**Background**

Teams that inspect harbour walls, dams and inshore pipelines work from small boats with two or three people. They need a compact tethered inspection submersible (an ROV) that two of them can carry, launch and look after on deck. A small subsea equipment firm will build and sell it.

**Goals**

- Give a live colour picture in any direction of a full vertical circle, fore and aft, without turning the vehicle. Sweep at 30 degrees per second or more, with light wherever the camera looks.
- Move ahead, astern, sideways, up and down, and turn on the spot. Reach 2 knots ahead in still water.
- Hover within 5 N of neutral and 5 degrees of level, in the sea and in fresh water, trimmed by hand on deck.
- Carry a 4.5 kg tool, weighed in air.
- Carry a scanning sonar head, a locator pinger and a strobe beacon 180 mm long with a 62 mm body.
- Let a thruster be changed on deck without dismantling the rest of the vehicle.

**Constraints**

- Working depth is 300 m (30 bar), with a proof test at 37.5 bar. Water reaches 30 °C and deck air 35 °C.
- It fits a transport case of 750 mm wide, 600 mm long and 650 mm high inside.
- Mass in air is 41 kg.
- Power comes from the existing surface unit through the umbilical: 300 V DC, 2,050 W.
- It is hauled out by the umbilical, with snatches of 2 g. It takes a 200 N knock at bow or stern.
- 25 vehicles are built a year. It is a mid-priced professional tool: cost matters, but after depth rating and reliability.
- The maker is a marine machine and fabrication shop that works with a jobbing foundry. The volume can't pay for plastic moulds or press dies, and one fitter assembles each vehicle alone.

# The design

**Seeing all round at 30 bar**

The full circle of view decides the layout. A dome at the bow sees only half the circle. A camera in its own tilting pod sees it all, but needs a second pressure housing and a rotating seal with wires through it at 30 bar. I prefer to keep the camera dry and make a whole band of the hull clear: two metal shells with an acrylic ring between them, and a chassis that turns inside the ring about a crosswise axis. That joint needs no seal.

The hull is a sphere of 195 mm radius. At 8 mm of wall it bears 3 × 195 / (2 × 8) = 37 MPa; a cylinder of that radius and wall would bear twice as much. Openings raise this, so the dome is thicker beside the pods, round the main motor's opening and under the can's bed. I estimate 105 MPa in walls, shoulder and opening edges, against a yield of 165 MPa for A356-T6.

The ring is 25 mm thick and 127 mm wide, with both faces bevelled at 19 degrees so that they aim at the centre. Water presses the shells on with 3 × π × 176² = 292 kN at the seals. Over about 20,000 mm² of bevel, less the groove, that is 15 MPa.

The lens stands 13 mm behind the ring. From there the shells' rims leave about 60 degrees clear to each side; a lens drawn back to 94 mm from the centre would have 35.

Lamps on the chassis also stand close to the acrylic. If a 75 W halogen leaves 10 W in a spot 75 mm across, that is 2,300 W/m², and with about 15 W/m²K to carry it off the face runs some 150 K hot. So these two are 10 W LED lamps with no infrared in the beam, on coaxial plugs. A fan spreads their heat, and a thermistor dims them above 45 °C and cuts them at 50 °C. The two 75 W halogens sit in glass globes on the pods, in the water.

**Four thrusters for four motions**

Separate vertical and sideways thrusters on the centre line would want tunnels through the hull, just where the camera turns. Instead, two main thrusters face aft, 188 mm either side of the centre line, for surge and yaw. Two more lie on diameters of the hull, 37 degrees above level. Together they lift with 2 × 95 × sin 37° = 114 N; opposed, they push sideways with 2 × 95 × cos 37° = 152 N, and their lines pass through the hull's centre, which keeps their lever on it short.

At 2 knots, 0.25 m² of frontal area with a drag coefficient of 1 takes 136 N. The main pair gives 190 N at rest; at 26% of the propellers' pitch speed some 140 N is left, hardly any of it for the umbilical's drag.

Each drive is a bought 24 V, 380 W brushed motor with a 10.5:1 gearbox: 0.17 N m × 10.5 × 0.9 = 1.6 N m at 1,800 rpm. The 10 mm shaft of 316 runs in two 6000 bearings. Sea pressure pushes it in with 236 N, and thrust makes that 331 N, within the 490 N, a quarter of its static rating, that so small a bearing may take. A carbon face on ceramic seals it. The 127 mm propeller has 2.5 mm to its duct, which is flared at both ends because thrust must work both ways.

**Closing a hull with no bolts across the window**

Bolts from shell to shell would cross the picture. A tie along the tilt axis never does, and it also carries the chassis bearings and takes the wiring through its bore. It is bolted solid to the starboard shell. At the port end it pulls through 36 disc springs, set to 3,000 N. I allow 1 mm for the ring shortening at depth; at about 940 N/mm the springs still give 2,100 N. The tie's thinnest section, at a window for the wires, has about 164 mm² and bears 3,000 / 164 = 18 MPa on average.

The tilt motor gives 0.7 N m at 35 rpm. Through 96:20 teeth that is 3 N m and 43 degrees per second. A brass counterweight balances the chassis, and I expect under 0.1 N m of imbalance, which the gearing holds without a brake.

**Power and heat**

Each side has a 300 V to 24 V converter in its own can, outside the hull and low down, so its heat goes to the water and its weight helps the vehicle stay upright. The can's 21 cooling grooves leave 2.5 mm of wall. A side draws 37 A at full running, of the converter's 83 A. Both together take 2 × 37 × 24 = 1,780 W, which leaves 270 W of the supply for losses.

All cables but the umbilical run inside. A slip ring serves the chassis. The thruster leads have a spare loop, so a unit can be drawn out and unplugged from outside.

**Making 25 a year**

Cut from block, one shell would start at about 80 kg for under 8 kg of part. Sand casting in A356 gives shell, pod and leg in one, with 1.5 to 3 mm left on machined faces. The ports are cored through, and ribs in the leg feed its heavy webs as the metal freezes. The ring is turned acrylic. Most round pieces in the water are turned from 6061 and anodised; flat brackets inside are laser-cut 5052. Ducts, propellers and feet are sintered PA12, which needs no mould. Guards are bent 316, TIG welded watertight so that the air in them adds lift. The bow hoops are solid bar, because the main thrusters make the stern heavy. Each guard is bolted on by five stays, whose wide holes take up what welding draws.

**Meant to go together with one pair of hands**

Each shell is filled on the bench: can, lamp, guard, thrusters, then the spider with its boards. The chassis is built up, the tie is passed through it, and the tie is bolted into the starboard shell, which lies on its side so that the ring rests on its seat. As the port shell comes down, a dowel clocks it and two plugs at that end find their sockets, so nobody reaches inside. One bolt closes the hull.

To change a thruster, the propeller and duct come off and four M5 screws release the body. Trim lead sits on studs under wing nuts, reached while the vehicle stands on its feet.

**Against the brief**

- View: met, a full circle at 43 degrees per second, with two lamps that follow the lens; that they stay bright in warm water isn't shown.
- Motions: met by layout, but lifting jets strike the hull, and that loss is to be measured. 2 knots: doubtful; frontal area must shrink or thrust grow, then to be tested.
- Hovering: 46.1 kg against 45.1 litres of sea is 1 N light, about 2 degrees from level. Fresh water costs 1.13 kg of lift, and removing six flat weights, 1.17 kg in all, returns 1.07 kg, since the lead displaces water too. Met by calculation in the sea; in fresh water the lift is met, but the angle is to be tested, because less low weight is left to right the vehicle. If the stern hangs now, it may pass 5 degrees, and more of the lead must go to the bow. Weight lies only 13 mm under lift, so the righting moment is at most 6 N m and hard thrust will pitch or roll the vehicle.
- Tool: met in the sea for 4.5 kg of aluminium and plastics that spans both legs, with its weight some 40 mm ahead of their middle to replace the bow lead; hung from one leg it would heel the vehicle. With all lead off I have 2.7 kg of lift, and 1.6 kg in fresh water, so a steel tool would sink it, and in fresh water an aluminium one too. Missed for those. A clip-on float of pressure-proof foam must add 4.5 × (1 − 1/7.85) − 1.6 = 2.3 kg of lift, half of it high on each guard so that it neither heels the vehicle nor hides the view upward, at some cost in drag. Its shape and its fixing, clear of the slanted thrusters' jets, have still to be worked out.
- Sonar, beacon and pinger: met, on an aft port, a guard and a stay.
- Thruster change: met as drawn, but a main duct clears its hoop by only 105 − 26 − 77 = 2 mm, which the welding jig must keep.
- One fitter: not shown; the filled port half, over a third of the weight, needs a hoist, still to be worked out.
- Depth and proof: to be tested. The shaft seals stay in for the proof test, and a plain 35 bar rating would fall 2.5 bar short, so they are bought for 37.5 bar at standstill, perhaps at a higher price. The test also goes beyond the rating of the sonar and beacon (300 m); these come off for it, with a cap in the sonar's port. The mouths of the can's screw holes may see 130 MPa locally, and 163 at proof, barely under yield, so the bed must be thickened there unless a closer stress analysis clears it. First castings are to be radiographed.
- Water and air temperature: to be tested at the ring. Inside, 30 °C water leaves 15 K before the chassis lamps dim, so the heat of motors and boards must be worked out. On common lamp pins the fuses would blow on a 50 or 75 W halogen fitted by mistake, but might pass 35 W or less. At 35 W the ring would still run 70 K hot, so the chassis lamps have coaxial plugs, and no halogen fits their sockets.
- Case: met at 650 × 535 × 556 mm in 750 × 600 × 650.
- Mass: missed, 46.1 kg. A vehicle that hovers weighs what it displaces, and the sphere alone displaces 31 litres. At 41 kg it may displace only 40 litres. Taking the other 5 off the sphere cuts its radius by 11 mm and brings the ring within 2 mm of the lens, so the inside must be laid out afresh, and 5 kg saved without touching the lead that a tool replaces; or will the buyer take 46.1 kg, 23 for each of the two who carry it?
- Supply: not shown, since the losses aren't summed yet. Unchecked, peaks of up to 69 A a side would come to 3,310 W, so the drive boards hold each side to 37 A, which slows reversals. This is to be tested with the surface unit; if converters and umbilical are found to lose more than those 270 W, the limit is set lower and full thrust falls with it.
- Snatch: 2 g puts 520 N on each of two M8 eye bolts, rated 140 kg in straight pull and about 100 aslant, as here. Knock: about 100 MPa in the stern hoop's tube, but the lower stays are the weak spot and would bend without the other stays' help; how they share it must be calculated, and their 3 mm plate thickened if it yields. Both to be tested.
- Cost: not costed; quotes are needed before release.

**What still holds it back**

The model that follows has neither the float nor a smaller hull. The float holds up its release, as does the buyer's answer, since a smaller hull needs new patterns and a new layout inside. The other sums and changes still open above hold it up too.

design.py (build123d, millimetres) builds the pieces and their assembly, and ends with product, the parts list, where each made piece names the folder of its shop programs. Its other words: bodies: what moves as one, the first standing still; joins: how the copies of a body hold; joints: a tree, each at 0 in the pose drawn; couples: gears, screws, belts and cables; cables: drawn only; order: each copy with the way it comes from, and how far; show: about six seconds of the product at work; carries: the load of its use; yearly: how many are made in a year; spec: the ratings, loads, sizes and flows of such a product; drives: what moves each axis; tools: tool points with their payload; balances: it walks, flies, swims or balances. Part 1 of 4:

FILE: design.py
"""Inspection ROV: a spherical hull with a clear ring, a camera that tilts all round, four ducted thrusters."""

from functools import cache
from math import acos, atan2, cos, degrees, hypot, pi, radians, sin, sqrt, tan

from build123d import *

# The tilt axis is x, port is +x, the bow is at -y. Shells and guards are drawn for the port side, about the hull's centre.
# "Polar" angles count from the tilt axis; "roll" counts round it, from the bow upward.

COARSE = {3: 0.5, 4: 0.7, 5: 0.8, 6: 1, 8: 1.25, 10: 1.5}  # ISO 261 pitches
SEAT_GRIP = 0.005  # off the radius of a bearing's seat, for a K7 fit
TAP_RUN_OUT = 2  # pitches of drilled hole under a blind thread

# Hull
HULL_R = 195
WALL, POD_WALL = 8, 4
BELT_R, SWELL_R = 185, 28  # the dome is thicker along the pod
SWELLS = [(6, 190, 178), (32, 182, 174), (64, -90, 184)]  # and most of all round the main motor's opening and under the can's bed: polar, roll, radius
RING_WALL = 25
BEVEL = 19  # the ring's faces aim at the centre
RIM_X, RIM_R = 62, 189  # the band round each shell's mouth, as cast
RIM_RIB_ROLL, RIM_RIB_L, RIM_RIB_R, RIM_RIB_H = 30, 24, 2.5, 1.2
SHOULDER_X, SHOULDER_R, SHOULDER_ROUND, SHOULDER_END = 94, 187, 25, 50
MOUTH_R, LIP_X, BAND_X, BAND_BORE, BAND_ROUND, CROWN_END = 160, 64, 74, 170, 30, 53  # at 30 bar walls, shoulder and the edges of openings bear 105 MPa at most, in compression; A356-T6 yields at 165, and the hull is proof tested at 37.5 bar
STOCK = 2.5  # on cast faces that are machined
SEAL_R, SEAL_CORD, SEAL_GROOVE, SEAL_DEPTH, SEAL_CORNER = 176, 3.5, 5, 2.8, 1.2  # main O-rings; the groove's floor is 2.65 under the seat and parallel to it
POST_R, POST_D, POST_X, POST_COUNT, POST_TAP = 146, 12, 92, 6, 11  # bulkhead posts

# Pods
POD_X = 188
POD_NOSE, POD_TAIL = 150, 142
POD_R, POD_NOSE_R, POD_TAIL_R = 55, 52, 46
POD_BLEND, BOSS_BLEND, CORE_ROUND = 10, 8, 3
POD_PAD_X, POD_PAD_D = 244, 32
TIE_BOSS_D, TIE_BORE, POD_NOSE_T, MOTOR_GAP = 28, 16, 12, 2

# Slanted thrusters and cans lie on diameters of the hull
SLANT = 37
SLANT_SEAT, SLANT_BOSS_R = 210, 47
CAN_SEAT, CAN_PAD_D, CAN_GAP = 187, 70, 2
CAN_BED_T, CAN_BED_CROWN, SLANT_CORE = 13, 13, 19

# Cans and lamp bases sit on a pilot and are bolted down inside a face seal, so that they can't turn with a lid or bezel
LAMP_PILOT_D, CAN_PILOT_D, PILOT_L, CAN_WAY = 30, 22, 8, 16
MOUNT_PCD, MOUNT_GRIP, MOUNT_TAP, MOUNT_RECESS_D, MOUNT_WAY_L = 44, 7, 14, 55, 28
FACE_RING_BORE, FACE_GROOVE_DEPTH = 54, 1.5

# Hull ports, all M36 x 1.5 behind an O-ring bore
PORT_SEAT, PORT_FACE_D, PORT_BOSS_D = 196, 52, 54
PORT_BORE, PORT_BORE_L, PORT_THREAD, PORT_DEPTH, FINE = 39, 8, 36, 19, 1.5
PORT_CORE_D = PORT_THREAD - FINE - 2 * STOCK  # the ports are cored through
PORT_GLAND_D, PORT_GLAND_Z, GLAND_W, CORD = 35.8, -4.5, 2.65, 2
PORTS = {"bow upper": (49, 38), "bow lower": (49, -38), "aft upper": (49, 142), "aft lower": (43, 212)}  # polar, roll
CAP_D, CAP_H, CAP_DISC_D = 48, 6, 34
CAP_PIN_D, CAP_PIN_PITCH, ADAPTOR_PIN_PITCH, CAP_PIN_DEPTH = 4, 22, 38, 3.5  # for a pin spanner
COMPASS_POD_D, COMPASS_POD_L, COMPASS_D, COMPASS_L = 62, 74, 24, 60
SONAR_D, SONAR_BODY, SONAR_L = 54, 32, 96

# Facets on the rim for the guard's stays, and the seats of the vacuum port and the lifting eyes
FACET_X, FACET_R, FACET_LEAN, FACET_D = 92, 183.5, 10, 26
FACET_FLAT, FACET_ROUND, FACET_STOCK = 28, 5, 1.5  # milled
UPPER_ROLL, LOWER_ROLL, FACET_TAP = 45, -46, 10.5
VACUUM_X, VACUUM_R, VACUUM_LEAN, VACUUM_ROLL = 104, 171, 50, 77  # square to the shoulder, and sunk 2.5 all round
VACUUM_FACE_D, VACUUM_SINK, VACUUM_THREAD, VACUUM_TAP = 20, 6, 12, 19
EYE_X, EYE_R, EYE_FACE_D, EYE_SINK, EYE_TAP = 80, 185, 22, 5, 15  # astern
EYE_BOSS_D, EYE_BOSS_L = 26, 26  # inside the hull, it keeps the hole blind, with over 4 mm of metal behind the drill's point
EYE_THREAD, EYE_L, EYE_COLLAR_D, EYE_COLLAR_H, EYE_D, EYE_BORE = 8, 13, 20, 6, 36, 20  # DIN 580

# Legs and feet
KNEE_X, KNEE_Z, LEG_SLOPE = 142, -210, 55
LEG_T, LEG_W, LEG_L = 33, 190, 100
LEG_INNER, LEG_OUTER, LEG_ENDS, LEG_FROM = 15, 4, 6, 68  # flare toward the hull, and where the rim cuts it off
LEG_WALL, LEG_WEB, LEG_WEB_L, LEG_VENT_D, LEG_VENT_AT = 4, 12, 25, 4, (88, 50)  # the leg is cored from the knee and floods
FOOT_L, FOOT_TIP_R, FOOT_CORNER = 62, 10, 24
FOOT_SCREW_OFF, FOOT_GRIP, FOOT_TAP, DRAIN_D = 3, 18, 14, 4
FOOT_POCKET_L, FOOT_POCKET_MOUTH, FOOT_POCKET_FLOOR, FOOT_POCKET_DEPTH = 74, 23, 14, 58  # the foot is hollow between its screws, and floods
ANODE_D, ANODE_T, ANODE_GRIP, ANODE_UP, ANODE_OFF, ANODE_TAP = 30, 16, 7, 30, -3, 11  # zinc, at the aft end of each leg, on a patch that is masked from the paint
BALLAST_L, BALLAST_W, BALLAST_END_W, BALLAST_T, BALLAST_CORNER = 178, 45, 58, 1.5, 4
BALLAST_UP, STUD_Y, STUD_L, STUD_IN = 13, 46, 50, 9
BALLAST_SINK, BALLAST_PLAY, TRIM_L, TRIM_T, TRIM_COUNT = 6, 1, 144, 2.5, 3  # flat lead weights lie on the studs behind the ballast plate, in a recess of the leg
BOW_WEIGHT_T, BOW_WEIGHT_L = 36, 50  # the first weight on the studs has a head, which reaches through a window into the leg's bow end
HEIGHT = FOOT_L * sin(radians(LEG_SLOPE)) + FOOT_TIP_R - KNEE_Z  # the hull's centre over the floor

# Ribbed cans
CAN_D, CAN_L, CAN_BORE, CAN_FLOOR = 130, 132, 118, 13
RIB_FROM, RIB_PITCH, RIB_GAP, RIB_DEPTH, RIB_COUNT = 17, 4.5, 2, 3.5, 21  # the grooves stop short of the lid's thread and its relief
LID_T, LID_DISH_D, LID_STEP_D, LID_PIN_PITCH, LID_PIN_DEPTH = 8, 62, 112, 76, 4
LID_BORE, LID_BORE_L, LID_THREAD, LID_DEPTH = 123, 8, 120, 18
CONVERTER_W, CONVERTER_L, CONVERTER_FLANGE, CONVERTER_T, CONVERTER_PCD, CONVERTER_TAP = 70, 92, 106, 4, 92, 7.5
TERMINAL_AT, TERMINAL_L, TERMINAL_W, TERMINAL_H = 28, 56, 12, 4  # the converter's screw terminals lie under the lid
CAN_EARTH_AT, CONVERTER_EARTH_AT, CONVERTER_EARTH_TAP, TOOTHED_T = (-22, -5.5), (-1, -24), 8, 0.5  # can and converter each have an M4 earth screw of their own

# Globe lamps
GLOBE_D, GLOBE_WALL, GLOBE_CENTRE = 94, 5, 17
GLOBE_FLANGE_D, GLOBE_FLANGE_T, GLOBE_CORD = 98, 4, 3
BEZEL_D, BEZEL_L, BEZEL_THREAD, LAMP_BASE_T = 105, 14, 100, 7
LAMP_FLOOR, LAMP_FLOOR_D, HOLDER_PITCH, HOLDER_D, HOLDER_WAY, HOLDER_TAP = 3, 31, 22, 29, 12, 7

# Thrusters: z runs outward from the flange's seat
FLANGE_D, FLANGE_T, FLANGE_PCD, FLANGE_TAP = 90, 10, 78, 11.5
SPIGOT_D, SPIGOT_L, SPIGOT_GLANDS = 66, 20, (-5, -10)
HOLLOW_D, HOLLOW_Z = 54, (-10, 5)  # the body is hollowed round the gearbox to save weight
NOSE_ROOT_D, NOSE_D, NOSE_END = 57, 36, 72
GEARBOX_D, GEARBOX_FRONT, GEARBOX_FLANGE_D, GEARBOX_FLANGE_T, GEARBOX_PCD, GEARBOX_RATIO = 42, 14, 64, 4, 57, 10.5
MOTOR_D, MOTOR_L, GEARBOX_TAP, SLEEVE_L = 50, 72, 7, 25
SHAFT_D, SHAFT_START, SHAFT_END, DRIVE_D, DRIVE_FLAT, COLLAR_D = 10, 3, 111, 8, 7, 14
NUT_THREAD, NUT_RELIEF_D, NUT_RELIEF_W, NUT_WASHER_T = 6, 4.6, 1.85, 1.6  # the propeller's nut draws its washer onto the shaft's step with 3 N m, so hub, pin and seal bear none of it
BEARING_D, BEARING_W, BEARINGS_Z = 26, 8, (20, 36)  # 6000
SEAT_D, SEAT_Z, SEAT_L, FACE_SEAL_L, SHROUD_BORE = 21, 57, 6.6, 14.5, 27  # EN 12756 face seal for a 10 mm shaft
PIN_D, PIN_L = 3, 20
PROP_D, PROP_PITCH, BLADES, HUB_Z, HUB_END = 127, 130, 4, 73.5, 100
BLADE_ROWS = [(14, 22, 5), (26, 30, 4.4), (40, 40, 3.6), (54, 49, 3), (66, 54, 2.6)]  # radius, chord, thickness
DUCT_Z, DUCT_L, DUCT_BORE, DUCT_D, DUCT_WAIST, DUCT_LIP = 54, 66, 132, 154, 140, 7
STRUT_D, STRUT_ROOT_R, STRUT_SPREAD, ROOT_T, ROOT_PCD, ROOT_TURN = 9, 38, 16, 8, 74, 45  # a strut starts either side of each screw; 200 N on the duct's lip leaves the blades free

# Guards
TUBE_D, TUBE_WALL, COPE_D, COPE_BACK, VENT_D, PLUG_HEAD, HOOP_CHAMFER = 14, 1, 14.25, 3, 3, 3, 1.5
HOOP_Y, HOOP_X, HOOP_TOP, HOOP_R, HOOP_START, HOOP_END = 260.5, 163, 106, 112, 123, 152  # the stern hoops reach 5.5 beyond the ducts
ARCH_X = 134
RAIL_X, RAIL_Z, RAIL_Y, RAIL_BEND, RAIL_MEETS = 318, 100, 168, 42, 35
BOW_R, BOW_KNEE, BOW_BEND, BOW_LEAN, BOW_RISE = 112, 128, 80, 50, 26
STAY_W, STAY_T, STAY_FOOT, STAY_BEND = 20, 3, 11, 3
STAY_HOLE, SIDE_STAY_HOLE, STAY_WASHER_T = 7, 12, 1  # the wide holes take up what the guard has drawn in welding
LOWER_STAY_SWING, STAY_NOTCH_R, STAY_NOTCH_BACK = -13, 7.3, 0.9  # the lower stays cross their hoop aslant, and are notched to sit on it
TAB_W, TAB_LOW, TAB_HIGH, TAB_T = 26, 96, 146, 3
TAB_HOLE_X, CLAMP_HOLE_X, TAB_HOLES_Z = 296, 244, (106, 136)
BEACON_X, BEACON_Z, BEACON_D, BEACON_BODY, BEACON_L, STRAP_T, STRAP_BEND = 184, 66, 62, 139, 177, 2, 4
BEACON_SEAM, BEACON_FLUTES = 96, 36
BEACON_THREAD, BEACON_THREAD_L = 56, 8
PINGER_D, PINGER_L, PINGER_ALONG, CLIP_HOLE = 25, 123, 76, 6.6

# The tie along the tilt axis closes the hull and carries the camera
TIE_D, TIE_WAIST_D, TIE_WAY, TIE_HALF, TIE_THREAD, TIE_PITCH, TIE_THREAD_L = 25, 28, 18, 150, 20, 2, 20
TIE_WINDOW_X, TIE_WINDOW_L, TIE_WINDOW_W = 83, 20, 13
TIE_STUD_D, TIE_SEAT_X, TIE_WASHER_T, TIE_END, TIE_GLANDS, TIE_TAP, TOMMY_X, TOMMY_D = 24, 178, 1.5, 242, (196, 204), 21, 163, 6
BUSH_THREAD_L, BUSH_HEAD, TIE_DRAW = 13, 10, 2  # the closing bolt draws its stud this far off the bush
KEY_D, KEY_L, KEY_PCD, KEY_PRESSED = 4, 16, 16.5, 10  # two dowels keep that stud from turning
SPRING_SCREW_D, SPRING_SCREW_L, SPRING_THREAD, SPRING_THREAD_L = 8, 60, 6, 11  # ISO 7379
SPRING_D, SPRING_BORE, SPRING_PACKS, SPRING_WASHER_T = 16, 8.2, 12, 1.6  # DIN 2093 A, nested in threes: 36.6 long when free, 33.4 as fitted
TILT_BEARING_X, TILT_BEARING_D, TILT_BEARING_W = 37, 37, 7  # 6805

POSE = 6
CHEEK_X, CHEEK_T = 31, 3
HUB_D, HUB_PILOT, HUB_PCD = 62, 42, 52
CAMERA_W, CAMERA_BACK, CAMERA_FRONT, LENS_D, LENS_FRONT = 50, 22, 94, 42, 157
HOOD_PITCH = 1  # the hood screws on the lens
C_MOUNT_D, C_MOUNT_PITCH, C_MOUNT_L = 25.4, 0.794, 4  # 1 inch, 32 threads
TRAY_T, TRAY_L, TRAY_Y, TRAY_PITCH = 8, 50, -58, 36
HOOD_D, HOOD_FRONT, HOOD_BACK, HOOD_HUB_L, HOOD_WALL = 108, 152, 126, 12, 2.5
BLOCK_H, BLOCK_T, BLOCK_HOLE, BLOCK_SIDE_DEPTH, BAFFLE_T, SPOT_D, SPOT_RIM = 56, 20, 22, 14, 1.5, 50, 3  # MR16 lamps
SPOT_BORE, SPOT_SEAT_D, SPOT_KEY_D, CHEEK_TAP, BAFFLE_TAP = 46, 50.4, 3, 8, 7.5
SPOT_PROUD = 0.1  # the baffle bears on the lamp's rim
SPOT_PLUG_D, SPOT_PLUG_BORE = 5.5, 2.1  # coaxial, so that no halogen lamp fits
SPOTS = [(-111, 84, 0), (-72, -112, 25)]  # y, z of each lamp's face, and how far it dips
WEIGHT_D, WEIGHT_AT, WEIGHT_TAP = 35, (125, 9), 11  # balances the camera and lamps
FAN_W, FAN_T, FAN_PITCH, FAN_BORE, FAN_HUB_D, FAN_BASE_T, FAN_BLADES = 60, 15, 50, 57, 29, 2.4, 7  # blows the lamps' heat to the shells
FAN_Y, FAN_PLATE_T, FAN_TAB_W, FAN_TAB_AT, FAN_TAB_PLAY = 44, 3, 8, 14, 0.1
CHEEK_WAYS = [(-56, 44), (-40, -62)]

# Tilt drive
MODULE, WHEEL_TEETH, PINION_TEETH, BACKLASH = 1, 96, 20, 0.08
WHEEL_X, WHEEL_W, WHEEL_HUB_D, WHEEL_BORE, WHEEL_PILOT, WHEEL_SINK = 68, 8, 68, 38, 2, 10
PINION_X, PINION_W, PINION_HUB_D, PINION_HUB_L, PINION_BORE = 67, 10, 14, 8, 6
CENTRES = MODULE * (WHEEL_TEETH + PINION_TEETH) / 2 + 0.1  # with room for the laser's scatter
TILT_OFF, TILT_RING = 7, 31  # the 37 mm gear motor's offset shaft and screw circle
SLIP_D, SLIP_L, SLIP_SLEEVE_D, SLIP_COLLAR_L, SLIP_SINK = 69, 26, 36, 7, 4.5

# Spiders and boards; u is y on the port side, v is z
SPIDER_T, SPIDER_HUB_D, SPIDER_ARM_W, SPIDER_WEB, STANDOFF_L, STANDOFF_R = 3, 96, 20, 88, 20, 114
BOARD_D, BOARD_BORE, BOARD_T, BOARD_HOLES, BOARD_HOLE_D = 312, 156, 1.6, 30, 8.4
CONTROL_AT, CONTROL_L, CONTROL_W, CONTROL_PITCH, CONTROL_ARM_W = (-78, 3), 96, 66, (80, 20), 30
PROBE_R, EARTH_HOLE = 132, (22, 30)  # the water alarm's screw and the earth stud
LUG_T, LUG_AXIS, LUG_REACH, LUG_TURN = 1.6, 2.15, 13, 40  # ring terminals: palm, height and end of the wire, and the angle between the two on a stud
SOCKET_H, SOCKET_REACH = 5, {"power": 118, "motor": 110, "lamp": 108, "signal": 104}  # the drive board's sockets lie on its open side and face its bore: their height, and the radius of their pins
DRIVE_PLUGS = {"tilt": (16, "signal"), "motor A": (30, "motor"), "depth": (138, "signal"), "motor B": (150, "motor"), "bus 1": (162, "signal"), "angle": (171, "signal"),
               "lamp 2": (248, "lamp"), "lamp 3": (256, "lamp"), "power": (270, "power"), "lamp 1": (283, "lamp"), "bus 2": (291, "signal"), "water": (309, "signal")}  # angle and kind
CONTROL_PLUGS = {"telemetry": (-35, 26), "bus": (-15, 26), "camera": (5, 26), "compass": (25, 26)}  # these face the open side too

# A carrier is pinned to each end of the tie. As the hull closes its dowel clocks the shell, and then its two plugs slide into the spider's sockets
CARRIER_X, CARRIER_T, CARRIER_HUB_D, CARRIER_ARM_W, CARRIER_PIN_D = 78, 6, 36, 16, 3
GUIDE_D, GUIDE_L, GUIDE_R = 6, 24, 40
PLUG_R, PLUG_W, PLUG_BACK, PLUG_NOSE, EAR_PITCH, EAR_T = 62, 10, 9, 15, 38, 1.5
POWER_ANGLE, POWER_L, LOOM_ANGLE, LOOM_L = -38, 21, -142, 27  # 300 V and earth have a connector of their own
SHROUD_WALL, SHROUD_FRONT, SHROUD_BACK, SHROUD_DEPTH = 1.5, 3, 12, 5.5  # the plug has 1.5 to spare, for the ring shortens at depth


BASE = (Align.CENTER, Align.CENTER, Align.MIN)
HANG = (Align.CENTER, Align.CENTER, Align.MAX)


def outline(points, plane=Plane.XZ):
    """A sketch through corners (u, v) or (u, v, radius); on Plane.XZ it is the half section of a round piece."""
    with BuildSketch() as shape:
        with BuildLine():
            Polyline([p[:2] for p in points], close=True)
        make_face()
        for u, v, radius in (p for p in points if len(p) > 2):
            fillet(shape.vertices().sort_by_distance((u, v, 0))[0], radius)
    return plane * shape.sketch


def polar(radius, angle):
    return radius * cos(radians(angle)), radius * sin(radians(angle))


def radial(away, roll, radius):
    """A seat on a diameter of the hull: z points outward, x toward the rim."""
    round_axis = Vector(0, -cos(radians(roll)), sin(radians(roll)))
    along, across = polar(1, away)
    out = Vector(along, 0, 0) + round_axis * across
    return Plane(out * radius, x_dir=round_axis * along - Vector(across, 0, 0), z_dir=out)


def facet(roll, x=FACET_X, radius=FACET_R, lean=FACET_LEAN):
    """A flat on the rim's shoulder: z points outward, x away from the ring."""
    leaning = radial(90 - lean, roll, 0)
    return Plane(radial(90, roll, radius).origin + Vector(x, 0, 0), x_dir=-leaning.x_dir, z_dir=leaning.z_dir)


def mirrored(seat):
    """The same seat on the starboard side."""
    flip = lambda v: Vector(-v.X, v.Y, v.Z)
    return Plane(flip(seat.origin), x_dir=flip(seat.x_dir), z_dir=flip(seat.z_dir))


LAMP_SEAT = Plane((POD_X, -POD_NOSE, 0), x_dir=(1, 0, 0), z_dir=(0, -1, 0))
MAIN_SEAT = Plane((POD_X, POD_TAIL, 0), x_dir=(1, 0, 0), z_dir=(0, 1, 0))
SLANTED_SEAT = radial(SLANT, 90, SLANT_SEAT)
CAN_PLANE = radial(SLANT, -90, CAN_SEAT)
PORT_SEATS = {name: radial(*angles, PORT_SEAT) for name, angles in PORTS.items()}
STAY_SEATS = [facet(roll) for roll in (UPPER_ROLL, 180 - UPPER_ROLL, LOWER_ROLL, 180 - LOWER_ROLL)]
VACUUM_SEAT = facet(VACUUM_ROLL, VACUUM_X, VACUUM_R, VACUUM_LEAN)
EYE_SEAT = facet(180, EYE_X, EYE_R, 0)
TIE_SEAT = Plane((POD_PAD_X, 0, 0), x_dir=(0, 0, 1), z_dir=(1, 0, 0))
POST_PLANE = Plane((POST_X, 0, 0), x_dir=(0, 1, 0), z_dir=(-1, 0, 0))
KNEE = Plane((KNEE_X, 0, KNEE_Z), x_dir=(0, 1, 0), z_dir=(cos(radians(LEG_SLOPE)), 0, -sin(radians(LEG_SLOPE))))
BALLAST_SEAT = Plane(KNEE.location * Pos(0, -LEG_T / 2, 0) * Rot(90 - LEG_INNER, 0, 0) * Pos(0, -BALLAST_UP, -BALLAST_SINK))
ANODE_SEAT = Plane(KNEE.location * Pos(LEG_W / 2, ANODE_OFF, 0) * Rot(0, 90 - LEG_ENDS, 0) * Pos(ANODE_UP, 0, 0))
FLANGE_HOLES = [polar(FLANGE_PCD / 2, 90 * k) for k in range(4)]
MOUNT_HOLES = [polar(MOUNT_PCD / 2, angle) for angle in (60, 120, 240, 300)]
POSTS = [polar(POST_R, 360 / POST_COUNT * k) for k in range(POST_COUNT)]
FOOT_HOLES = [(-STUD_Y, FOOT_SCREW_OFF), (STUD_Y, FOOT_SCREW_OFF)]
STUD_HOLES = [(-STUD_Y, 0), (STUD_Y, 0)]
LEG_VENTS = [(side * LEG_VENT_AT[0], -LEG_VENT_AT[1]) for side in (-1, 1)]
BALLAST_EDGE = BALLAST_UP - BALLAST_PLAY  # from the studs to the weights' edge beside the foot
BOW_WEIGHT_Y = (BALLAST_L - BOW_WEIGHT_T) / 2


def bevel_x(radius):
    """Where the joint between ring and shell lies, at that distance from the tilt axis."""
    return radius * tan(radians(BEVEL))


def make_viewport_ring():
    with BuildPart() as ring:
        with BuildSketch(Plane.XZ):
            Circle(HULL_R)
            Circle(HULL_R - RING_WALL, mode=Mode.SUBTRACT)
            Polygon((0, 0), polar(2 * HULL_R, -BEVEL), polar(2 * HULL_R, BEVEL), align=None, mode=Mode.INTERSECT)
        revolve(axis=Axis.Z)
    return ring.part


def leg_block(inset=0):
    """The leg from the knee up into the hull, in the knee's frame."""
    grow, t, w = lambda angle: LEG_L * tan(radians(angle)), LEG_T / 2 - inset, LEG_W / 2 - inset
    with BuildPart() as leg:
        extrude(outline([(-t, 0), (t, 0), (t + grow(LEG_OUTER), -LEG_L), (-t - grow(LEG_INNER), -LEG_L)], Plane.YZ), LEG_W, both=True)
        ends = [(-w, 0), (w, 0), (w + grow(LEG_ENDS), -LEG_L), (-w - grow(LEG_ENDS), -LEG_L)]
        extrude(outline(ends), LEG_W, both=True, mode=Mode.INTERSECT)
        fillet([e for e in leg.edges() if abs(e.center().Z + LEG_L / 2) < 1], 5)
    return leg.part


def ballast_outline(room=0):
    """The plate and the flat weights follow the hull's curve. With room round them it is their recess, which is open to the knee."""
    half, knee, top = BALLAST_L / 2 + room, BALLAST_EDGE + 10 * room, BALLAST_EDGE - room
    with BuildSketch() as shape:
        with BuildLine():
            hull = ThreePointArc((-half, top - BALLAST_END_W), (0, top - BALLAST_W), (half, top - BALLAST_END_W))
            Polyline(hull @ 1, (half, knee), (-half, knee), hull @ 0)
        make_face()
        fillet(shape.vertices(), BALLAST_CORNER)
    return shape.sketch


def dome_section():
    with BuildSketch() as dome:
        with BuildLine():
            crown = CenterArc((0, 0), HULL_R, 0, SHOULDER_END)
            Polyline(crown @ 1, (SHOULDER_X, SHOULDER_R), (RIM_X, RIM_R), (RIM_X - bevel_x(RIM_R - MOUTH_R + 5), MOUTH_R - 5), (RIM_X - bevel_x(RIM_R - MOUTH_R + 5), 0), crown @ 0)
        make_face()
        fillet(dome.vertices().sort_by_distance((SHOULDER_X, SHOULDER_R, 0))[0], SHOULDER_ROUND)
    return dome.sketch


@cache
def shell_outside():
    """The port shell's skin as cast, with stock on its seats."""
    with BuildPart() as skin:
        revolve(dome_section(), Axis.X)
        with BuildSketch(Plane.XY.shift_origin((POD_X, 0, 0))):  # the pod, drawn long and cut to length after blending
            with BuildLine():
                flank = ThreePointArc((POD_NOSE_R - 2, -POD_NOSE - 35), (POD_R, -25), (POD_TAIL_R - 1, POD_TAIL + 35))
                Polyline(flank @ 1, (0, POD_TAIL + 35), (0, -POD_NOSE - 35), flank @ 0)
            make_face()
        revolve(axis=Axis((POD_X, 0, 0), (0, 1, 0)))
        on_hull = lambda e: all(abs((e @ t).length - HULL_R) < 0.01 and abs(hypot((e @ t).X - POD_X, (e @ t).Z) - POD_NOSE_R) < 5 for t in (0, 0.3, 0.7, 1))
        fillet([e for e in skin.edges() if on_hull(e)], POD_BLEND)
        with Locations(LAMP_SEAT.offset(STOCK), MAIN_SEAT.offset(STOCK)):
            Cylinder(POD_R + 11, 60, align=BASE, mode=Mode.SUBTRACT)
        revolve(dome_section(), Axis.X)
        with Locations(TIE_SEAT.offset(STOCK)):
            Cone(POD_PAD_D / 2 + 6, POD_PAD_D / 2 - 1, 12, align=HANG)
        fillet(skin.edges(Select.NEW), BOSS_BLEND)
        with Locations(SLANTED_SEAT.offset(STOCK)):
            Cone(SLANT_BOSS_R + 31, SLANT_BOSS_R - 2, 40, align=HANG)
        fillet(skin.edges(Select.NEW), BOSS_BLEND)
        for name, seat in PORT_SEATS.items():
            with Locations(seat.offset(STOCK)):
                Cone(PORT_FACE_D / 2 + 12, PORT_FACE_D / 2 - 2, 11, align=HANG)
            if name != "aft lower":  # that one runs into the pod's blend
                fillet(skin.edges(Select.NEW).sort_by(SortBy.LENGTH)[-1], BOSS_BLEND)
        add((KNEE.location * leg_block()).split(Plane.YZ.offset(LEG_FROM)))
        extrude(BALLAST_SEAT * ballast_outline(BALLAST_PLAY), BALLAST_SINK + 1, dir=BALLAST_SEAT.z_dir, mode=Mode.SUBTRACT)
        with Locations(CAN_PLANE.offset(-1)):  # the can's bed, through shoulder and leg
            Cylinder(CAN_D / 2 + CAN_GAP, CAN_L, align=BASE, mode=Mode.SUBTRACT)
        with Locations(CAN_PLANE.offset(STOCK)):
            Cone(CAN_PAD_D / 2 + 2, CAN_PAD_D / 2 - 3, 6, align=HANG)
        with Locations(*(seat.offset(FACET_STOCK) for seat in STAY_SEATS)):
            Cone(FACET_D / 2 + 3, FACET_D / 2, 10, align=HANG)
        for roll in (-RIM_RIB_ROLL, RIM_RIB_ROLL):  # low ribs across the band
            band = facet(roll, RIM_X, RIM_R + RIM_RIB_H - RIM_RIB_R, degrees(atan2(RIM_R - SHOULDER_R, SHOULDER_X - RIM_X)))
            with Locations(Plane(band.origin, z_dir=band.x_dir)):
                Cone(RIM_RIB_R, RIM_RIB_R - 0.5, RIM_RIB_L, align=BASE)
    return skin.part


@cache
def leg_room():
    """The hollow of the leg, which is open at the knee."""
    with BuildPart() as leg:
        add(KNEE.location * leg_block(LEG_WALL))
        split(bisect_by=Plane.YZ.offset(LEG_FROM + LEG_WALL))
        revolve(dome_section(), Axis.X, mode=Mode.SUBTRACT)  # the shoulder carries on through the leg, unbroken
        with Locations(CAN_PLANE.offset(-1 - CAN_BED_T)):
            Cylinder(CAN_D / 2 + CAN_GAP + LEG_WALL, CAN_L, align=BASE, mode=Mode.SUBTRACT)
        split(bisect_by=BALLAST_SEAT.offset(-LEG_WALL), keep=Keep.BOTTOM)  # the floor of the weights' recess
        with Locations(BALLAST_SEAT), Locations((-BOW_WEIGHT_Y, BALLAST_EDGE - BOW_WEIGHT_L - BALLAST_PLAY)):  # the bow weight's window
            Box(BOW_WEIGHT_T + 2 * BALLAST_PLAY, BOW_WEIGHT_L + 2 * LEG_WALL, 2 * LEG_WALL, align=(Align.CENTER, Align.MIN, Align.MAX))
        with Locations(KNEE), Locations(*STUD_HOLES):  # webs for the studs and the foot's screws
            Box(LEG_WEB, 2 * LEG_T, LEG_WEB_L, align=HANG, mode=Mode.SUBTRACT)
        with Locations(BALLAST_SEAT), Locations(*STUD_HOLES):  # a rib feeds each web from the shoulder as the casting freezes
            Box(LEG_WEB, LEG_L, LEG_WEB, align=(Align.CENTER, Align.MAX, Align.MAX), mode=Mode.SUBTRACT)
        with Locations(ANODE_SEAT):
            Cone(6, 9, ANODE_TAP + 5, align=HANG, mode=Mode.SUBTRACT)
    return leg.part


@cache
def shell_room():
    """What the sand core leaves free inside the port shell."""
    inside = HULL_R - WALL
    with BuildPart() as pod:
        tail = POD_NOSE + POD_TAIL - SPIGOT_L - 2
        pod_room = [(0, POD_NOSE_T), (POD_NOSE_R - POD_WALL, POD_NOSE_T, 8), (POD_R - POD_WALL, POD_NOSE - 20), (POD_TAIL_R - POD_WALL + 3, tail, 6), (0, tail)]
        revolve(outline([(r, -z, *more) for r, z, *more in pod_room], Plane(LAMP_SEAT.location * Plane.XZ.location)), Axis(LAMP_SEAT.origin, LAMP_SEAT.z_dir))
        with Locations(Rot(0, -90, 0)):
            Sphere(HULL_R + 1, mode=Mode.SUBTRACT)  # the hull's wall carries on through the pod
        fillet(pod.edges(Select.NEW), CORE_ROUND)
    with BuildPart() as room:
        with BuildSketch() as dome:
            with BuildLine():
                crown = CenterArc((0, 0), inside, 0, CROWN_END)
                Polyline(crown @ 1, (SHOULDER_X - 2, BAND_BORE - 2), (BAND_X, BAND_BORE), (LIP_X, MOUTH_R - STOCK), (RIM_X - 20, MOUTH_R - STOCK), (RIM_X - 20, 0), crown @ 0)
            make_face()
            fillet(dome.vertices().sort_by_distance((SHOULDER_X - 2, BAND_BORE - 2, 0))[0], BAND_ROUND)
            fillet(dome.vertices().sort_by_distance((BAND_X, BAND_BORE, 0))[0], 6)
        revolve(axis=Axis.X)
        Cylinder(BELT_R, 2 * HULL_R, rotation=(0, 0, 180), mode=Mode.INTERSECT)
        with Locations(*(radial(*swell) for swell in SWELLS)):
            Cone(SWELL_R, SWELL_R + 32, 12, align=BASE, mode=Mode.SUBTRACT)
        with Locations(CAN_PLANE.offset(-1 - CAN_BED_T)):
            Cylinder(CAN_D, 30, align=BASE, mode=Mode.SUBTRACT)
            Cone(MOUNT_PCD / 2 + 5, CAN_D / 2 - 8, CAN_BED_CROWN, align=HANG, mode=Mode.SUBTRACT)
        boss = [(SPIGOT_D / 2 + 4, -40), (SPIGOT_D / 2 + 5, -SLANT_CORE, 3), (SLANT_BOSS_R + 5, -SLANT_CORE, 6), (SLANT_BOSS_R + 26, -40)]
        revolve(outline(boss, Plane(SLANTED_SEAT.location * Plane.XZ.location)), Axis(SLANTED_SEAT.origin, SLANTED_SEAT.z_dir))
        add(pod.part)
        with Locations(*(seat.offset(-PORT_DEPTH) for seat in PORT_SEATS.values())):
            Cone(PORT_BOSS_D / 2 - 3, PORT_BOSS_D / 2 + 3, 14, align=BASE, mode=Mode.SUBTRACT)
        with Locations(TIE_SEAT.offset(TIE_SEAT_X - POD_PAD_X - STOCK)):
            Cylinder(TIE_BOSS_D / 2, POD_PAD_X - TIE_SEAT_X, align=BASE, mode=Mode.SUBTRACT)
        with Locations(*(seat.offset(-FACET_TAP - 8) for seat in STAY_SEATS), VACUUM_SEAT.offset(2 - VACUUM_TAP)):
            Cone(8, 13, 12, align=BASE, mode=Mode.SUBTRACT)
        with Locations(EYE_SEAT.offset(-EYE_BOSS_L)):
            Cone(EYE_BOSS_D / 2, EYE_BOSS_D / 2 + 6, 14, align=BASE, mode=Mode.SUBTRACT)
        with Locations(POST_PLANE.offset(STOCK)), Locations(*POSTS):
            Cone(POST_D / 2 + 3, POST_D / 2, 40, align=HANG, mode=Mode.SUBTRACT)
        with Locations(MAIN_SEAT.offset(STOCK)):
            Cylinder(SPIGOT_D / 2 - STOCK, STOCK + SPIGOT_L + 8, align=HANG)
        wide, slim, end = SPIGOT_D / 2 + 1, MOTOR_D / 2 + MOTOR_GAP, -SPIGOT_L - MOTOR_L - 20
        motor = [(0, -SPIGOT_L - 6), (wide, -SPIGOT_L - 6), (wide, -SPIGOT_L - SLEEVE_L - 18, 20), (slim, -SPIGOT_L - SLEEVE_L - 40, 20), (slim, end, 22), (0, end)]  # the motor's opening
        revolve(outline(motor, Plane(MAIN_SEAT.location * Plane.XZ.location)), Axis(MAIN_SEAT.origin, MAIN_SEAT.z_dir))
        with Locations(SLANTED_SEAT.offset(STOCK)):
            Cylinder(SPIGOT_D / 2 - STOCK, 50, align=HANG)
        with Locations(LAMP_SEAT.offset(STOCK)):
            Cylinder(LAMP_PILOT_D / 2 - STOCK, POD_NOSE_T + 5, align=HANG)
        with Locations(*(seat.offset(STOCK) for seat in PORT_SEATS.values())):
            Cylinder(PORT_CORE_D / 2, STOCK + PORT_DEPTH + 1, align=HANG)
    return room.part


def facet_flat():
    """What is milled off under a stay's foot."""
    with BuildPart() as flat:
        Box(FACET_FLAT + 2 * FACET_ROUND, FACET_FLAT + 2 * FACET_ROUND, FACET_ROUND + 2, align=BASE)
        fillet(flat.edges() - flat.edges().group_by(Axis.Z)[-1], FACET_ROUND)
    return flat.part


@cache
def make_port_shell():
    with BuildPart() as shell:
        add(shell_outside())
        add([shell_room(), leg_room()], mode=Mode.SUBTRACT)
        revolve(outline([(0, 0), (0, RIM_R + 8), (bevel_x(RIM_R + 8), RIM_R + 8)], Plane.XY), Axis.X, mode=Mode.SUBTRACT)  # the seat
        with Locations(Plane.YZ):
            Cylinder(MOUTH_R, LIP_X + 4, align=BASE, mode=Mode.SUBTRACT)
        inner, outer = SEAL_R - SEAL_GROOVE / 2, SEAL_R + SEAL_GROOVE / 2
        revolve(outline([(0, inner), (bevel_x(inner) + SEAL_DEPTH, inner), (bevel_x(outer) + SEAL_DEPTH, outer, SEAL_CORNER), (0, outer)], Plane.XY), Axis.X, mode=Mode.SUBTRACT)
        with Locations(POST_PLANE), Locations(*POSTS):
            Cylinder(POST_D / 2 + 1, 5, align=BASE, mode=Mode.SUBTRACT)
            Cylinder(2, POST_TAP, align=HANG, mode=Mode.SUBTRACT)
        with Locations(MAIN_SEAT, SLANTED_SEAT):
            Cylinder(SLANT_BOSS_R + 4, 10, align=BASE, mode=Mode.SUBTRACT)
            Cylinder(SPIGOT_D / 2, SPIGOT_L + 18, align=HANG, mode=Mode.SUBTRACT)
            Cone(SPIGOT_D / 2, SPIGOT_D / 2 + 0.75, 1.3, align=HANG, mode=Mode.SUBTRACT)
            with Locations(*FLANGE_HOLES):
                Cylinder(2.5, FLANGE_TAP, align=HANG, mode=Mode.SUBTRACT)
        for seat, face, pilot in ((LAMP_SEAT, BEZEL_D + 3, LAMP_PILOT_D), (CAN_PLANE, CAN_PAD_D + 4, CAN_PILOT_D)):
            with Locations(seat):
                Cylinder(face / 2, 12, align=BASE, mode=Mode.SUBTRACT)
                Cylinder(pilot / 2, MOUNT_WAY_L, align=HANG, mode=Mode.SUBTRACT)
                Cone(pilot / 2, pilot / 2 + 0.75, 1.3, align=HANG, mode=Mode.SUBTRACT)
                with Locations(*MOUNT_HOLES):
                    Cylinder(2.5, MOUNT_TAP, align=HANG, mode=Mode.SUBTRACT)
            with BuildSketch(seat):
                Circle(FACE_RING_BORE / 2 + GLAND_W)
                Circle(FACE_RING_BORE / 2, mode=Mode.SUBTRACT)
            extrude(amount=-FACE_GROOVE_DEPTH, mode=Mode.SUBTRACT)
        with Locations(*PORT_SEATS.values()):
            Cylinder(PORT_FACE_D / 2 + 2, 12, align=BASE, mode=Mode.SUBTRACT)
            Cylinder(PORT_BORE / 2, PORT_BORE_L, align=HANG, mode=Mode.SUBTRACT)
            Cone(PORT_BORE / 2, PORT_BORE / 2 + 0.75, 1.3, align=HANG, mode=Mode.SUBTRACT)
            Cylinder(PORT_THREAD / 2, PORT_DEPTH + 1, align=HANG, mode=Mode.SUBTRACT)
        with Locations(TIE_SEAT):
            Cylinder(POD_PAD_D / 2 + 4, 5, align=BASE, mode=Mode.SUBTRACT)
            Cylinder(TIE_BORE / 2, 70, align=HANG, mode=Mode.SUBTRACT)
        with Locations(TIE_SEAT.offset(TIE_SEAT_X - POD_PAD_X)):
            Cylinder(TIE_BOSS_D / 2 + 1, 5, align=HANG, mode=Mode.SUBTRACT)
            Cone(TIE_BORE / 2 + 0.75, TIE_BORE / 2, 1.3, align=BASE, mode=Mode.SUBTRACT)
        with Locations(*STAY_SEATS):
            add(facet_flat(), mode=Mode.SUBTRACT)
            Cylinder(2.5, FACET_TAP, align=HANG, mode=Mode.SUBTRACT)
        with Locations(EYE_SEAT):
            Cylinder(EYE_FACE_D / 2, EYE_SINK, align=BASE, mode=Mode.SUBTRACT)
            Cylinder(EYE_THREAD / 2, EYE_TAP, align=HANG, mode=Mode.SUBTRACT)
        with Locations(KNEE), Locations(*FOOT_HOLES):
            Cylinder(3, FOOT_TAP, align=HANG, mode=Mode.SUBTRACT)
        with Locations(ANODE_SEAT):
            Cylinder(2.5, ANODE_TAP, align=HANG, mode=Mode.SUBTRACT)
        with Locations(BALLAST_SEAT):
            with Locations(*STUD_HOLES):
                Cylinder(2.5, STUD_IN + 1.5, align=HANG, mode=Mode.SUBTRACT)
        with Locations(BALLAST_SEAT.offset(BALLAST_SINK)), Locations(*LEG_VENTS):  # let the air out of the leg
            Cylinder(LEG_VENT_D / 2, BALLAST_SINK + LEG_WALL + 2, align=HANG, mode=Mode.SUBTRACT)
    return shell.part


def make_starboard_shell():
    with BuildPart() as shell:
        add(mirror(make_port_shell(), Plane.YZ, mode=Mode.PRIVATE))
        with Locations(mirrored(VACUUM_SEAT)):
            Cylinder(VACUUM_FACE_D / 2, VACUUM_SINK, align=BASE, mode=Mode.SUBTRACT)
            Cylinder(VACUUM_THREAD / 2, VACUUM_TAP, align=HANG, mode=Mode.SUBTRACT)
    return shell.part


def make_trim_weight():
    """Its long end points to the bow; turned end for end, it trims the pitch. A lead works cuts it from sheet."""
    with BuildPart() as weight:
        with BuildSketch():
            add(ballast_outline())
            split(bisect_by=Plane.YZ.offset(TRIM_L - BALLAST_L / 2), keep=Keep.BOTTOM)
            with Locations(*STUD_HOLES):
                Circle(3, mode=Mode.SUBTRACT)
        extrude(amount=TRIM_T)
    return weight.part


def make_port_bow_weight():
    """A flat weight with a head that balances the main thrusters; the head's back follows the leg's outer wall. A lead foundry casts it."""
    with BuildPart() as weight:
        with Locations((-BOW_WEIGHT_Y, BALLAST_EDGE)):
            Box(BOW_WEIGHT_T, BOW_WEIGHT_L, 2 * LEG_T, align=(Align.CENTER, Align.MAX, Align.MAX))
        fillet(weight.edges().filter_by(Axis.Z), BALLAST_CORNER)
        add(Pos(0, 0, BALLAST_PLAY) * BALLAST_SEAT.location.inverse() * KNEE.location * leg_block(LEG_WALL), mode=Mode.INTERSECT)
        add(make_trim_weight())
    return weight.part


def make_starboard_bow_weight():
    with BuildPart() as weight:
        add(mirror(make_port_bow_weight(), Plane.YZ, mode=Mode.PRIVATE))
    return weight.part


def make_anode():
    with BuildPart() as anode:
        revolve(outline([(2.75, 0), (ANODE_D / 2, 0), (ANODE_D / 2 - 1, ANODE_T, 3), (5, ANODE_T), (5, ANODE_GRIP), (2.75, ANODE_GRIP)]), Axis.Z)
    return anode.part


def make_eye_bolt():
    wire = (EYE_D - EYE_BORE) / 2
    with BuildPart() as eye:
        revolve(outline([*shank(EYE_THREAD, EYE_L), (EYE_COLLAR_D / 2, 0), (EYE_COLLAR_D / 2, EYE_COLLAR_H / 2), (wire / 4, EYE_COLLAR_H), (0, EYE_COLLAR_H)]), Axis.Z)
        with Locations((0, 0, EYE_D / 2)):
            Torus((EYE_D - wire) / 2, wire / 2, rotation=(90, 0, 0))
    return eye.part


def make_foot():
    """In the knee's frame."""
    with BuildPart() as foot:
        tip = FOOT_L + FOOT_TIP_R
        with BuildSketch(Plane.YZ):
            with BuildLine():
                lean = degrees(acos(FOOT_TIP_R / hypot(LEG_T / 2, FOOT_L)) - atan2(FOOT_L, LEG_T / 2))
                u, v = polar(FOOT_TIP_R, lean)
                toe = ThreePointArc((u, FOOT_L + v), (0, tip), (-u, FOOT_L + v))
                Polyline(toe @ 1, (-LEG_T / 2, 0), (LEG_T / 2, 0), toe @ 0)
            make_face()
        extrude(amount=LEG_W, both=True)
        narrow = LEG_W / 2 - (tip + 1) * tan(radians(LEG_ENDS))
        extrude(outline([(-LEG_W / 2, 0), (LEG_W / 2, 0), (narrow, tip + 1, FOOT_CORNER), (-narrow, tip + 1, FOOT_CORNER)]), LEG_T, both=True, mode=Mode.INTERSECT)
        ends = [e for e in foot.edges() if e.center().Z > 1 and abs(e.center().X) > narrow - FOOT_CORNER - 1 and abs(e.center().Y) > 2]
        fillet(ends, 5)
        with Locations(KNEE.location.inverse() * CAN_PLANE.location):
            Cylinder(CAN_D / 2 + CAN_GAP, CAN_L, align=BASE, mode=Mode.SUBTRACT)
        pocket = [(-FOOT_POCKET_MOUTH / 2 - 1, 0), (FOOT_POCKET_MOUTH / 2 - 1, 0), (FOOT_POCKET_FLOOR / 2, FOOT_POCKET_DEPTH, 5), (-FOOT_POCKET_FLOOR / 2, FOOT_POCKET_DEPTH, 5)]
        extrude(outline(pocket, Plane.YZ), FOOT_POCKET_L / 2, both=True, mode=Mode.SUBTRACT)
        Cylinder(DRAIN_D / 2, tip, align=BASE, mode=Mode.SUBTRACT)
        with Locations(*FOOT_HOLES):
            Cylinder(3.3, tip, align=BASE, mode=Mode.SUBTRACT)
            with Locations((0, 0, FOOT_GRIP)):
                Cylinder(6.4, tip, align=BASE, mode=Mode.SUBTRACT)
    return foot.part


def make_ballast_plate():
    with BuildPart() as plate:
        with BuildSketch():
            add(ballast_outline())
            with Locations(*STUD_HOLES):
                Circle(2.75, mode=Mode.SUBTRACT)
        extrude(amount=BALLAST_T)
    return plate.part

def port_stem(way):
    """Half section of the stem that screws into a hull port, from its way out to the shoulder at z = 0."""
    seal, thread, end = PORT_BORE / 2 - 0.03, PORT_THREAD / 2, 1 - PORT_DEPTH
    low, high = PORT_GLAND_Z - GLAND_W / 2, PORT_GLAND_Z + GLAND_W / 2
    return [(way, end), (thread - 1.2, end), (thread, end + 1.2), (thread, -10.5), (thread - 1.1, -10.5), (thread - 1.1, -7.5), (seal - 0.4, -7.5), (seal, -7.1),
            (seal, low), (PORT_GLAND_D / 2, low), (PORT_GLAND_D / 2, high), (seal, high), (seal, 0)]


def pin_hole(d, depth):
    """For a pin spanner: drilled down from z = 0."""
    with BuildPart() as hole:
        revolve(outline([(0, 0), (d / 2, 0), (d / 2, -depth), (0, -depth - 0.3 * d)]), Axis.Z)
    return hole.part


def pilot(d, way):
    """Half section of the pilot that centres a can or a lamp base, from its way out to the shoulder at z = 0."""
    return [(way / 2, -PILOT_L), (d / 2 - 0.6, -PILOT_L), (d / 2 - 0.03, 0.6 - PILOT_L), (d / 2 - 0.03, 0)]


def make_port_cap():
    with BuildPart() as cap:
        head = [(CAP_D / 2, 0), (CAP_D / 2, CAP_H - 2, 2.5), (CAP_DISC_D / 2 + 0.6, CAP_H - 1), (CAP_DISC_D / 2, CAP_H - 0.4), (6, CAP_H), (0, CAP_H)]
        revolve(outline([*port_stem(0), *head]), Axis.Z)
        with Locations(Pos(0, 0, 1 - PORT_DEPTH) * Rot(180, 0, 0)), PolarLocations(CAP_PIN_PITCH / 2, 2):  # it is turned from inside
            add(pin_hole(CAP_PIN_D, CAP_PIN_DEPTH), mode=Mode.SUBTRACT)
    return cap.part


def make_port_adaptor():
    """A cap with an M16 x 1.5 seat for the umbilical's connector or the depth sensor."""
    with BuildPart() as cap:
        revolve(outline([*port_stem(8), (CAP_D / 2, 0), (CAP_D / 2, CAP_H - 1), (CAP_D / 2 - 1, CAP_H), (8, CAP_H)]), Axis.Z)
        with Locations((0, 0, CAP_H)), PolarLocations(ADAPTOR_PIN_PITCH / 2, 2):
            add(pin_hole(CAP_PIN_D, CAP_PIN_DEPTH), mode=Mode.SUBTRACT)
    return cap.part


def make_compass_pod():
    with BuildPart() as pod:
        bore = COMPASS_D / 2
        skin = [(CAP_D / 2, 0), (COMPASS_POD_D / 2, 7), (COMPASS_POD_D / 2, COMPASS_POD_L, 9), (0, COMPASS_POD_L)]
        revolve(outline([*port_stem(bore), *skin, (0, COMPASS_L), (bore, COMPASS_L)]), Axis.Z)
        with Locations((0, 0, COMPASS_POD_L)), PolarLocations(ADAPTOR_PIN_PITCH / 2, 2):
            add(pin_hole(CAP_PIN_D, CAP_PIN_DEPTH), mode=Mode.SUBTRACT)
    return pod.part


def make_can():
    with BuildPart() as can:
        mouth = [(LID_BORE / 2 + 0.6, CAN_L), (LID_BORE / 2, CAN_L - 1.2), (LID_BORE / 2, CAN_L - LID_BORE_L), (LID_THREAD / 2, CAN_L - LID_BORE_L - 1.5),
                 (LID_THREAD / 2, CAN_L - LID_DEPTH), (LID_THREAD / 2 + 0.3, CAN_L - LID_DEPTH), (LID_THREAD / 2 + 0.3, CAN_L - LID_DEPTH - 4), (CAN_BORE / 2, CAN_L - LID_DEPTH - 4)]
        skin = [(CAN_D / 2 - 1, 0), (CAN_D / 2, 1), (CAN_D / 2, CAN_L - 0.5), (CAN_D / 2 - 0.5, CAN_L)]
        floor = [(CAN_BORE / 2, CAN_FLOOR), (MOUNT_RECESS_D / 2, CAN_FLOOR), (MOUNT_RECESS_D / 2, MOUNT_GRIP), (CAN_WAY / 2, MOUNT_GRIP)]
        revolve(outline([*pilot(CAN_PILOT_D, CAN_WAY), *skin, *mouth, *floor]), Axis.Z)
        with BuildSketch(Plane.XZ):
            with Locations(*((CAN_D / 2, RIB_FROM + k * RIB_PITCH) for k in range(RIB_COUNT))):
                Rectangle(2 * RIB_DEPTH, RIB_GAP)
        revolve(axis=Axis.Z, mode=Mode.SUBTRACT)
        with Locations((0, 0, CAN_FLOOR)), PolarLocations(CONVERTER_PCD / 2, 4):
            Cylinder(2, CONVERTER_TAP, align=HANG, mode=Mode.SUBTRACT)
        with Locations(*MOUNT_HOLES):
            Cylinder(2.75, MOUNT_GRIP, align=BASE, mode=Mode.SUBTRACT)
        with Locations(CAN_EARTH_AT):  # inside the face seal; the spot round it and the lid's thread are masked from the anodising
            Cylinder(2, MOUNT_GRIP, align=BASE, mode=Mode.SUBTRACT)
    return can.part


def make_can_lid():
    with BuildPart() as lid:
        seal, thread, end, gland = LID_BORE / 2 - 0.04, LID_THREAD / 2, -LID_DEPTH, LID_BORE / 2 - 1.6
        low, high = PORT_GLAND_Z - GLAND_W / 2, PORT_GLAND_Z + GLAND_W / 2
        stem = [(0, -3), (thread - 4.5, -3), (thread - 4.5, end), (thread - 1.2, end), (thread, end + 1.2), (thread, -10.5), (thread - 1.1, -10.5), (thread - 1.1, -7.5),
                (seal - 0.4, -7.5), (seal, -7.1), (seal, low), (gland, low), (gland, high), (seal, high), (seal, 0)]
        face = [(CAN_D / 2 - 0.5, 0), (CAN_D / 2, 0.5), (CAN_D / 2, LID_T - 0.5, 3), (LID_STEP_D / 2 + 0.5, LID_T - 0.5), (LID_STEP_D / 2, LID_T),
                (LID_DISH_D / 2 + 1, LID_T), (LID_DISH_D / 2, LID_T - 1), (0, LID_T - 1)]
        revolve(outline(stem + face), Axis.Z)
        with Locations((0, 0, LID_T)), PolarLocations(LID_PIN_PITCH / 2, 2):
            add(pin_hole(5, LID_PIN_DEPTH), mode=Mode.SUBTRACT)
    return lid.part


LAMP_GLAND_Z = LAMP_BASE_T + 4
GLOBE_BORE = GLOBE_D - 2 * GLOBE_WALL


def make_lamp_base():
    """Its bright cone is the reflector."""
    with BuildPart() as base:
        thread, nose, top = BEZEL_THREAD / 2, GLOBE_BORE / 2 - 0.1, LAMP_BASE_T + 8
        low, high, gland = LAMP_GLAND_Z - 2, LAMP_GLAND_Z + 2, GLOBE_BORE / 2 - 0.8 * GLOBE_CORD
        rim = [(thread - 1, 0), (thread, 1), (thread, LAMP_BASE_T - 1), (thread - 1, LAMP_BASE_T), (nose, LAMP_BASE_T), (nose, low), (gland, low), (gland, high), (nose, high), (nose, top - 0.6), (nose - 0.6, top)]
        dish = [(nose - 3, top), (MOUNT_RECESS_D / 2, MOUNT_GRIP), (LAMP_FLOOR_D / 2, MOUNT_GRIP), (LAMP_FLOOR_D / 2, LAMP_FLOOR), (HOLDER_WAY / 2, LAMP_FLOOR)]
        revolve(outline([*pilot(LAMP_PILOT_D, HOLDER_WAY), *rim, *dish]), Axis.Z)
        with Locations(*MOUNT_HOLES):
            Cylinder(2.75, MOUNT_GRIP, align=BASE, mode=Mode.SUBTRACT)
        with Locations((0, 0, LAMP_FLOOR)), PolarLocations(HOLDER_PITCH / 2, 2):
            Cylinder(1.5, HOLDER_TAP, align=HANG, mode=Mode.SUBTRACT)
    return base.part


def make_lamp_bezel():
    with BuildPart() as bezel:
        lip, thread, seat = GLOBE_D / 2 + 0.3, BEZEL_THREAD / 2, LAMP_BASE_T + GLOBE_FLANGE_T
        revolve(outline([(thread, 0.5), (BEZEL_D / 2 - 0.4, 0.5), (BEZEL_D / 2, 0.9), (BEZEL_D / 2, BEZEL_L, 2), (lip, BEZEL_L), (lip, seat),
                         (thread + 0.2, seat), (thread + 0.2, seat - 3), (thread, seat - 3)]), Axis.Z)
    return bezel.part


def make_thruster_body():
    with BuildPart() as body:
        spigot, seat = SPIGOT_D / 2 - 0.03, BEARING_D / 2 - SEAT_GRIP
        glands = [p for z in sorted(SPIGOT_GLANDS) for p in ((spigot, z - GLAND_W / 2), (SPIGOT_D / 2 - 1.6, z - GLAND_W / 2), (SPIGOT_D / 2 - 1.6, z + GLAND_W / 2), (spigot, z + GLAND_W / 2))]
        outside = [(spigot - 0.8, -SPIGOT_L), (spigot, 1.5 - SPIGOT_L), *glands, (spigot, 0), (FLANGE_D / 2 - 0.5, 0), (FLANGE_D / 2, 0.5), (FLANGE_D / 2, FLANGE_T, 2),
                   (NOSE_ROOT_D / 2, FLANGE_T), (NOSE_ROOT_D / 2, FLANGE_T + ROOT_T + 2), (NOSE_D / 2, NOSE_END - 8), (NOSE_D / 2, NOSE_END - 0.5), (NOSE_D / 2 - 0.5, NOSE_END)]
        wet = [(SHROUD_BORE / 2, NOSE_END), (SHROUD_BORE / 2, SEAT_Z), (SEAT_D / 2 + 0.5, SEAT_Z), (SEAT_D / 2, SEAT_Z - 1), (SEAT_D / 2, SEAT_Z - SEAT_L), (SHAFT_D / 2 + 1, SEAT_Z - SEAT_L)]
        stop, clip, room = BEARINGS_Z[1] + BEARING_W, BEARINGS_Z[0], GEARBOX_D / 2 + 0.03
        hollow = [(room, HOLLOW_Z[1]), (HOLLOW_D / 2, HOLLOW_Z[1]), (HOLLOW_D / 2, HOLLOW_Z[0]), (room, HOLLOW_Z[0])]
        dry = [(SHAFT_D / 2 + 1, stop + 1), (seat - 2.5, stop + 1), (seat - 2.5, stop), (seat, stop), (seat, clip), (BEARING_D / 2 + 0.6, clip), (BEARING_D / 2 + 0.6, clip - 1.3), (seat, clip - 1.3),
               (seat, GEARBOX_FRONT + 1.5), (seat + 0.5, GEARBOX_FRONT + 1), (room, GEARBOX_FRONT + 1), *hollow, (room, 0.5 - SPIGOT_L), (room + 0.5, -SPIGOT_L)]
        revolve(outline(outside + wet + dry), Axis.Z)
        with Locations(*FLANGE_HOLES):
            Cylinder(2.75, FLANGE_T, align=BASE, mode=Mode.SUBTRACT)
        with Locations((0, 0, FLANGE_T)), PolarLocations(ROOT_PCD / 2, 4, ROOT_TURN):
            Cylinder(2, FLANGE_T, align=HANG, mode=Mode.SUBTRACT)
        with Locations((0, 0, -SPIGOT_L)), PolarLocations(GEARBOX_PCD / 2, 4, 45):
            Cylinder(1.5, GEARBOX_TAP, align=BASE, mode=Mode.SUBTRACT)
    return body.part


def make_duct():
    """A nozzle flared at both ends, for thrust both ways. Its struts meet in pairs, so that a knock pulls and pushes them and bends none."""
    with BuildPart() as duct:
        near, mid, far, lip = DUCT_Z, DUCT_Z + DUCT_L / 2, DUCT_Z + DUCT_L, DUCT_D / 2
        with BuildSketch(Plane.XZ) as wall:
            with BuildLine():
                bore = ThreePointArc((lip - 5, near), (DUCT_BORE / 2, mid), (lip - 5, far))
                waist = ThreePointArc((lip, far - DUCT_LIP), (DUCT_WAIST / 2, mid), (lip, near + DUCT_LIP))
                Polyline(bore @ 1, (lip, far), waist @ 0)
                Polyline(waist @ 1, (lip, near), bore @ 0)
            make_face()
            fillet([v for v in wall.vertices()], 2)
        revolve(axis=Axis.Z)
        with BuildSketch(Plane.XY.offset(FLANGE_T)):
            Circle(FLANGE_D / 2 - 2)
            Circle(NOSE_ROOT_D / 2 + 0.25, mode=Mode.SUBTRACT)
        extrude(amount=ROOT_T)
        for side in (-1, 1):
            root = Vector(*polar(STRUT_ROOT_R, side * (ROOT_TURN - STRUT_SPREAD)), FLANGE_T + ROOT_T - 3.5)
            head = Vector(lip - 4.5, side * STRUT_D / 2, near + 5)
            with PolarLocations(0, 4), Locations(Plane(root, z_dir=head - root)):
                Cylinder(STRUT_D / 2, (head - root).length, align=BASE)
        with Locations((0, 0, FLANGE_T)):
            with PolarLocations(FLANGE_PCD / 2 + 4, 4):  # notches for the flange's screws
                Cylinder(9, ROOT_T, align=BASE, mode=Mode.SUBTRACT)
            with PolarLocations(ROOT_PCD / 2, 4, ROOT_TURN):
                Cylinder(2.25, ROOT_T, align=BASE, mode=Mode.SUBTRACT)
    return duct.part


PIN_Z = HUB_Z + PIN_D / 2


@cache
def make_right_propeller():
    middle = DUCT_Z + DUCT_L / 2
    with BuildPart() as blade:
        for radius, chord, thick in BLADE_ROWS:
            pitch = degrees(atan2(PROP_PITCH, 2 * pi * radius))
            with BuildSketch(Plane((radius, 0, middle), x_dir=(0, *polar(1, pitch)), z_dir=(1, 0, 0))):
                with BuildLine():
                    back = ThreePointArc((chord / 2, 0.55), (0, thick / 2), (-chord / 2, 0.55))
                    face = ThreePointArc((-chord / 2, -0.55), (0, -thick / 2), (chord / 2, -0.55))
                    Line(back @ 1, face @ 0)
                    Line(face @ 1, back @ 0)
                make_face()
        loft()
        Cylinder(PROP_D / 2, 2 * HUB_END + 20, mode=Mode.INTERSECT)
    with BuildPart() as propeller:
        revolve(outline([(SHAFT_D / 2 + 0.15, HUB_Z), (NOSE_D / 2, HUB_Z), (NOSE_D / 2, HUB_END, 5), (SHAFT_D / 2 + 0.15, HUB_END)]), Axis.Z)
        with PolarLocations(0, BLADES):
            add(blade.part)
        with Locations((0, 0, HUB_Z)):
            Cone(SHAFT_D / 2 + 0.8, SHAFT_D / 2, 0.8, align=BASE, mode=Mode.SUBTRACT)
            Box(PIN_L + 1, PIN_D + 0.1, PIN_D, align=BASE, mode=Mode.SUBTRACT)  # pushes over the drive pin, snug, so that it doesn't knock at a reversal
    return propeller.part


def make_left_propeller():
    with BuildPart() as propeller:
        add(mirror(make_right_propeller(), Plane.XZ, mode=Mode.PRIVATE))
    return propeller.part
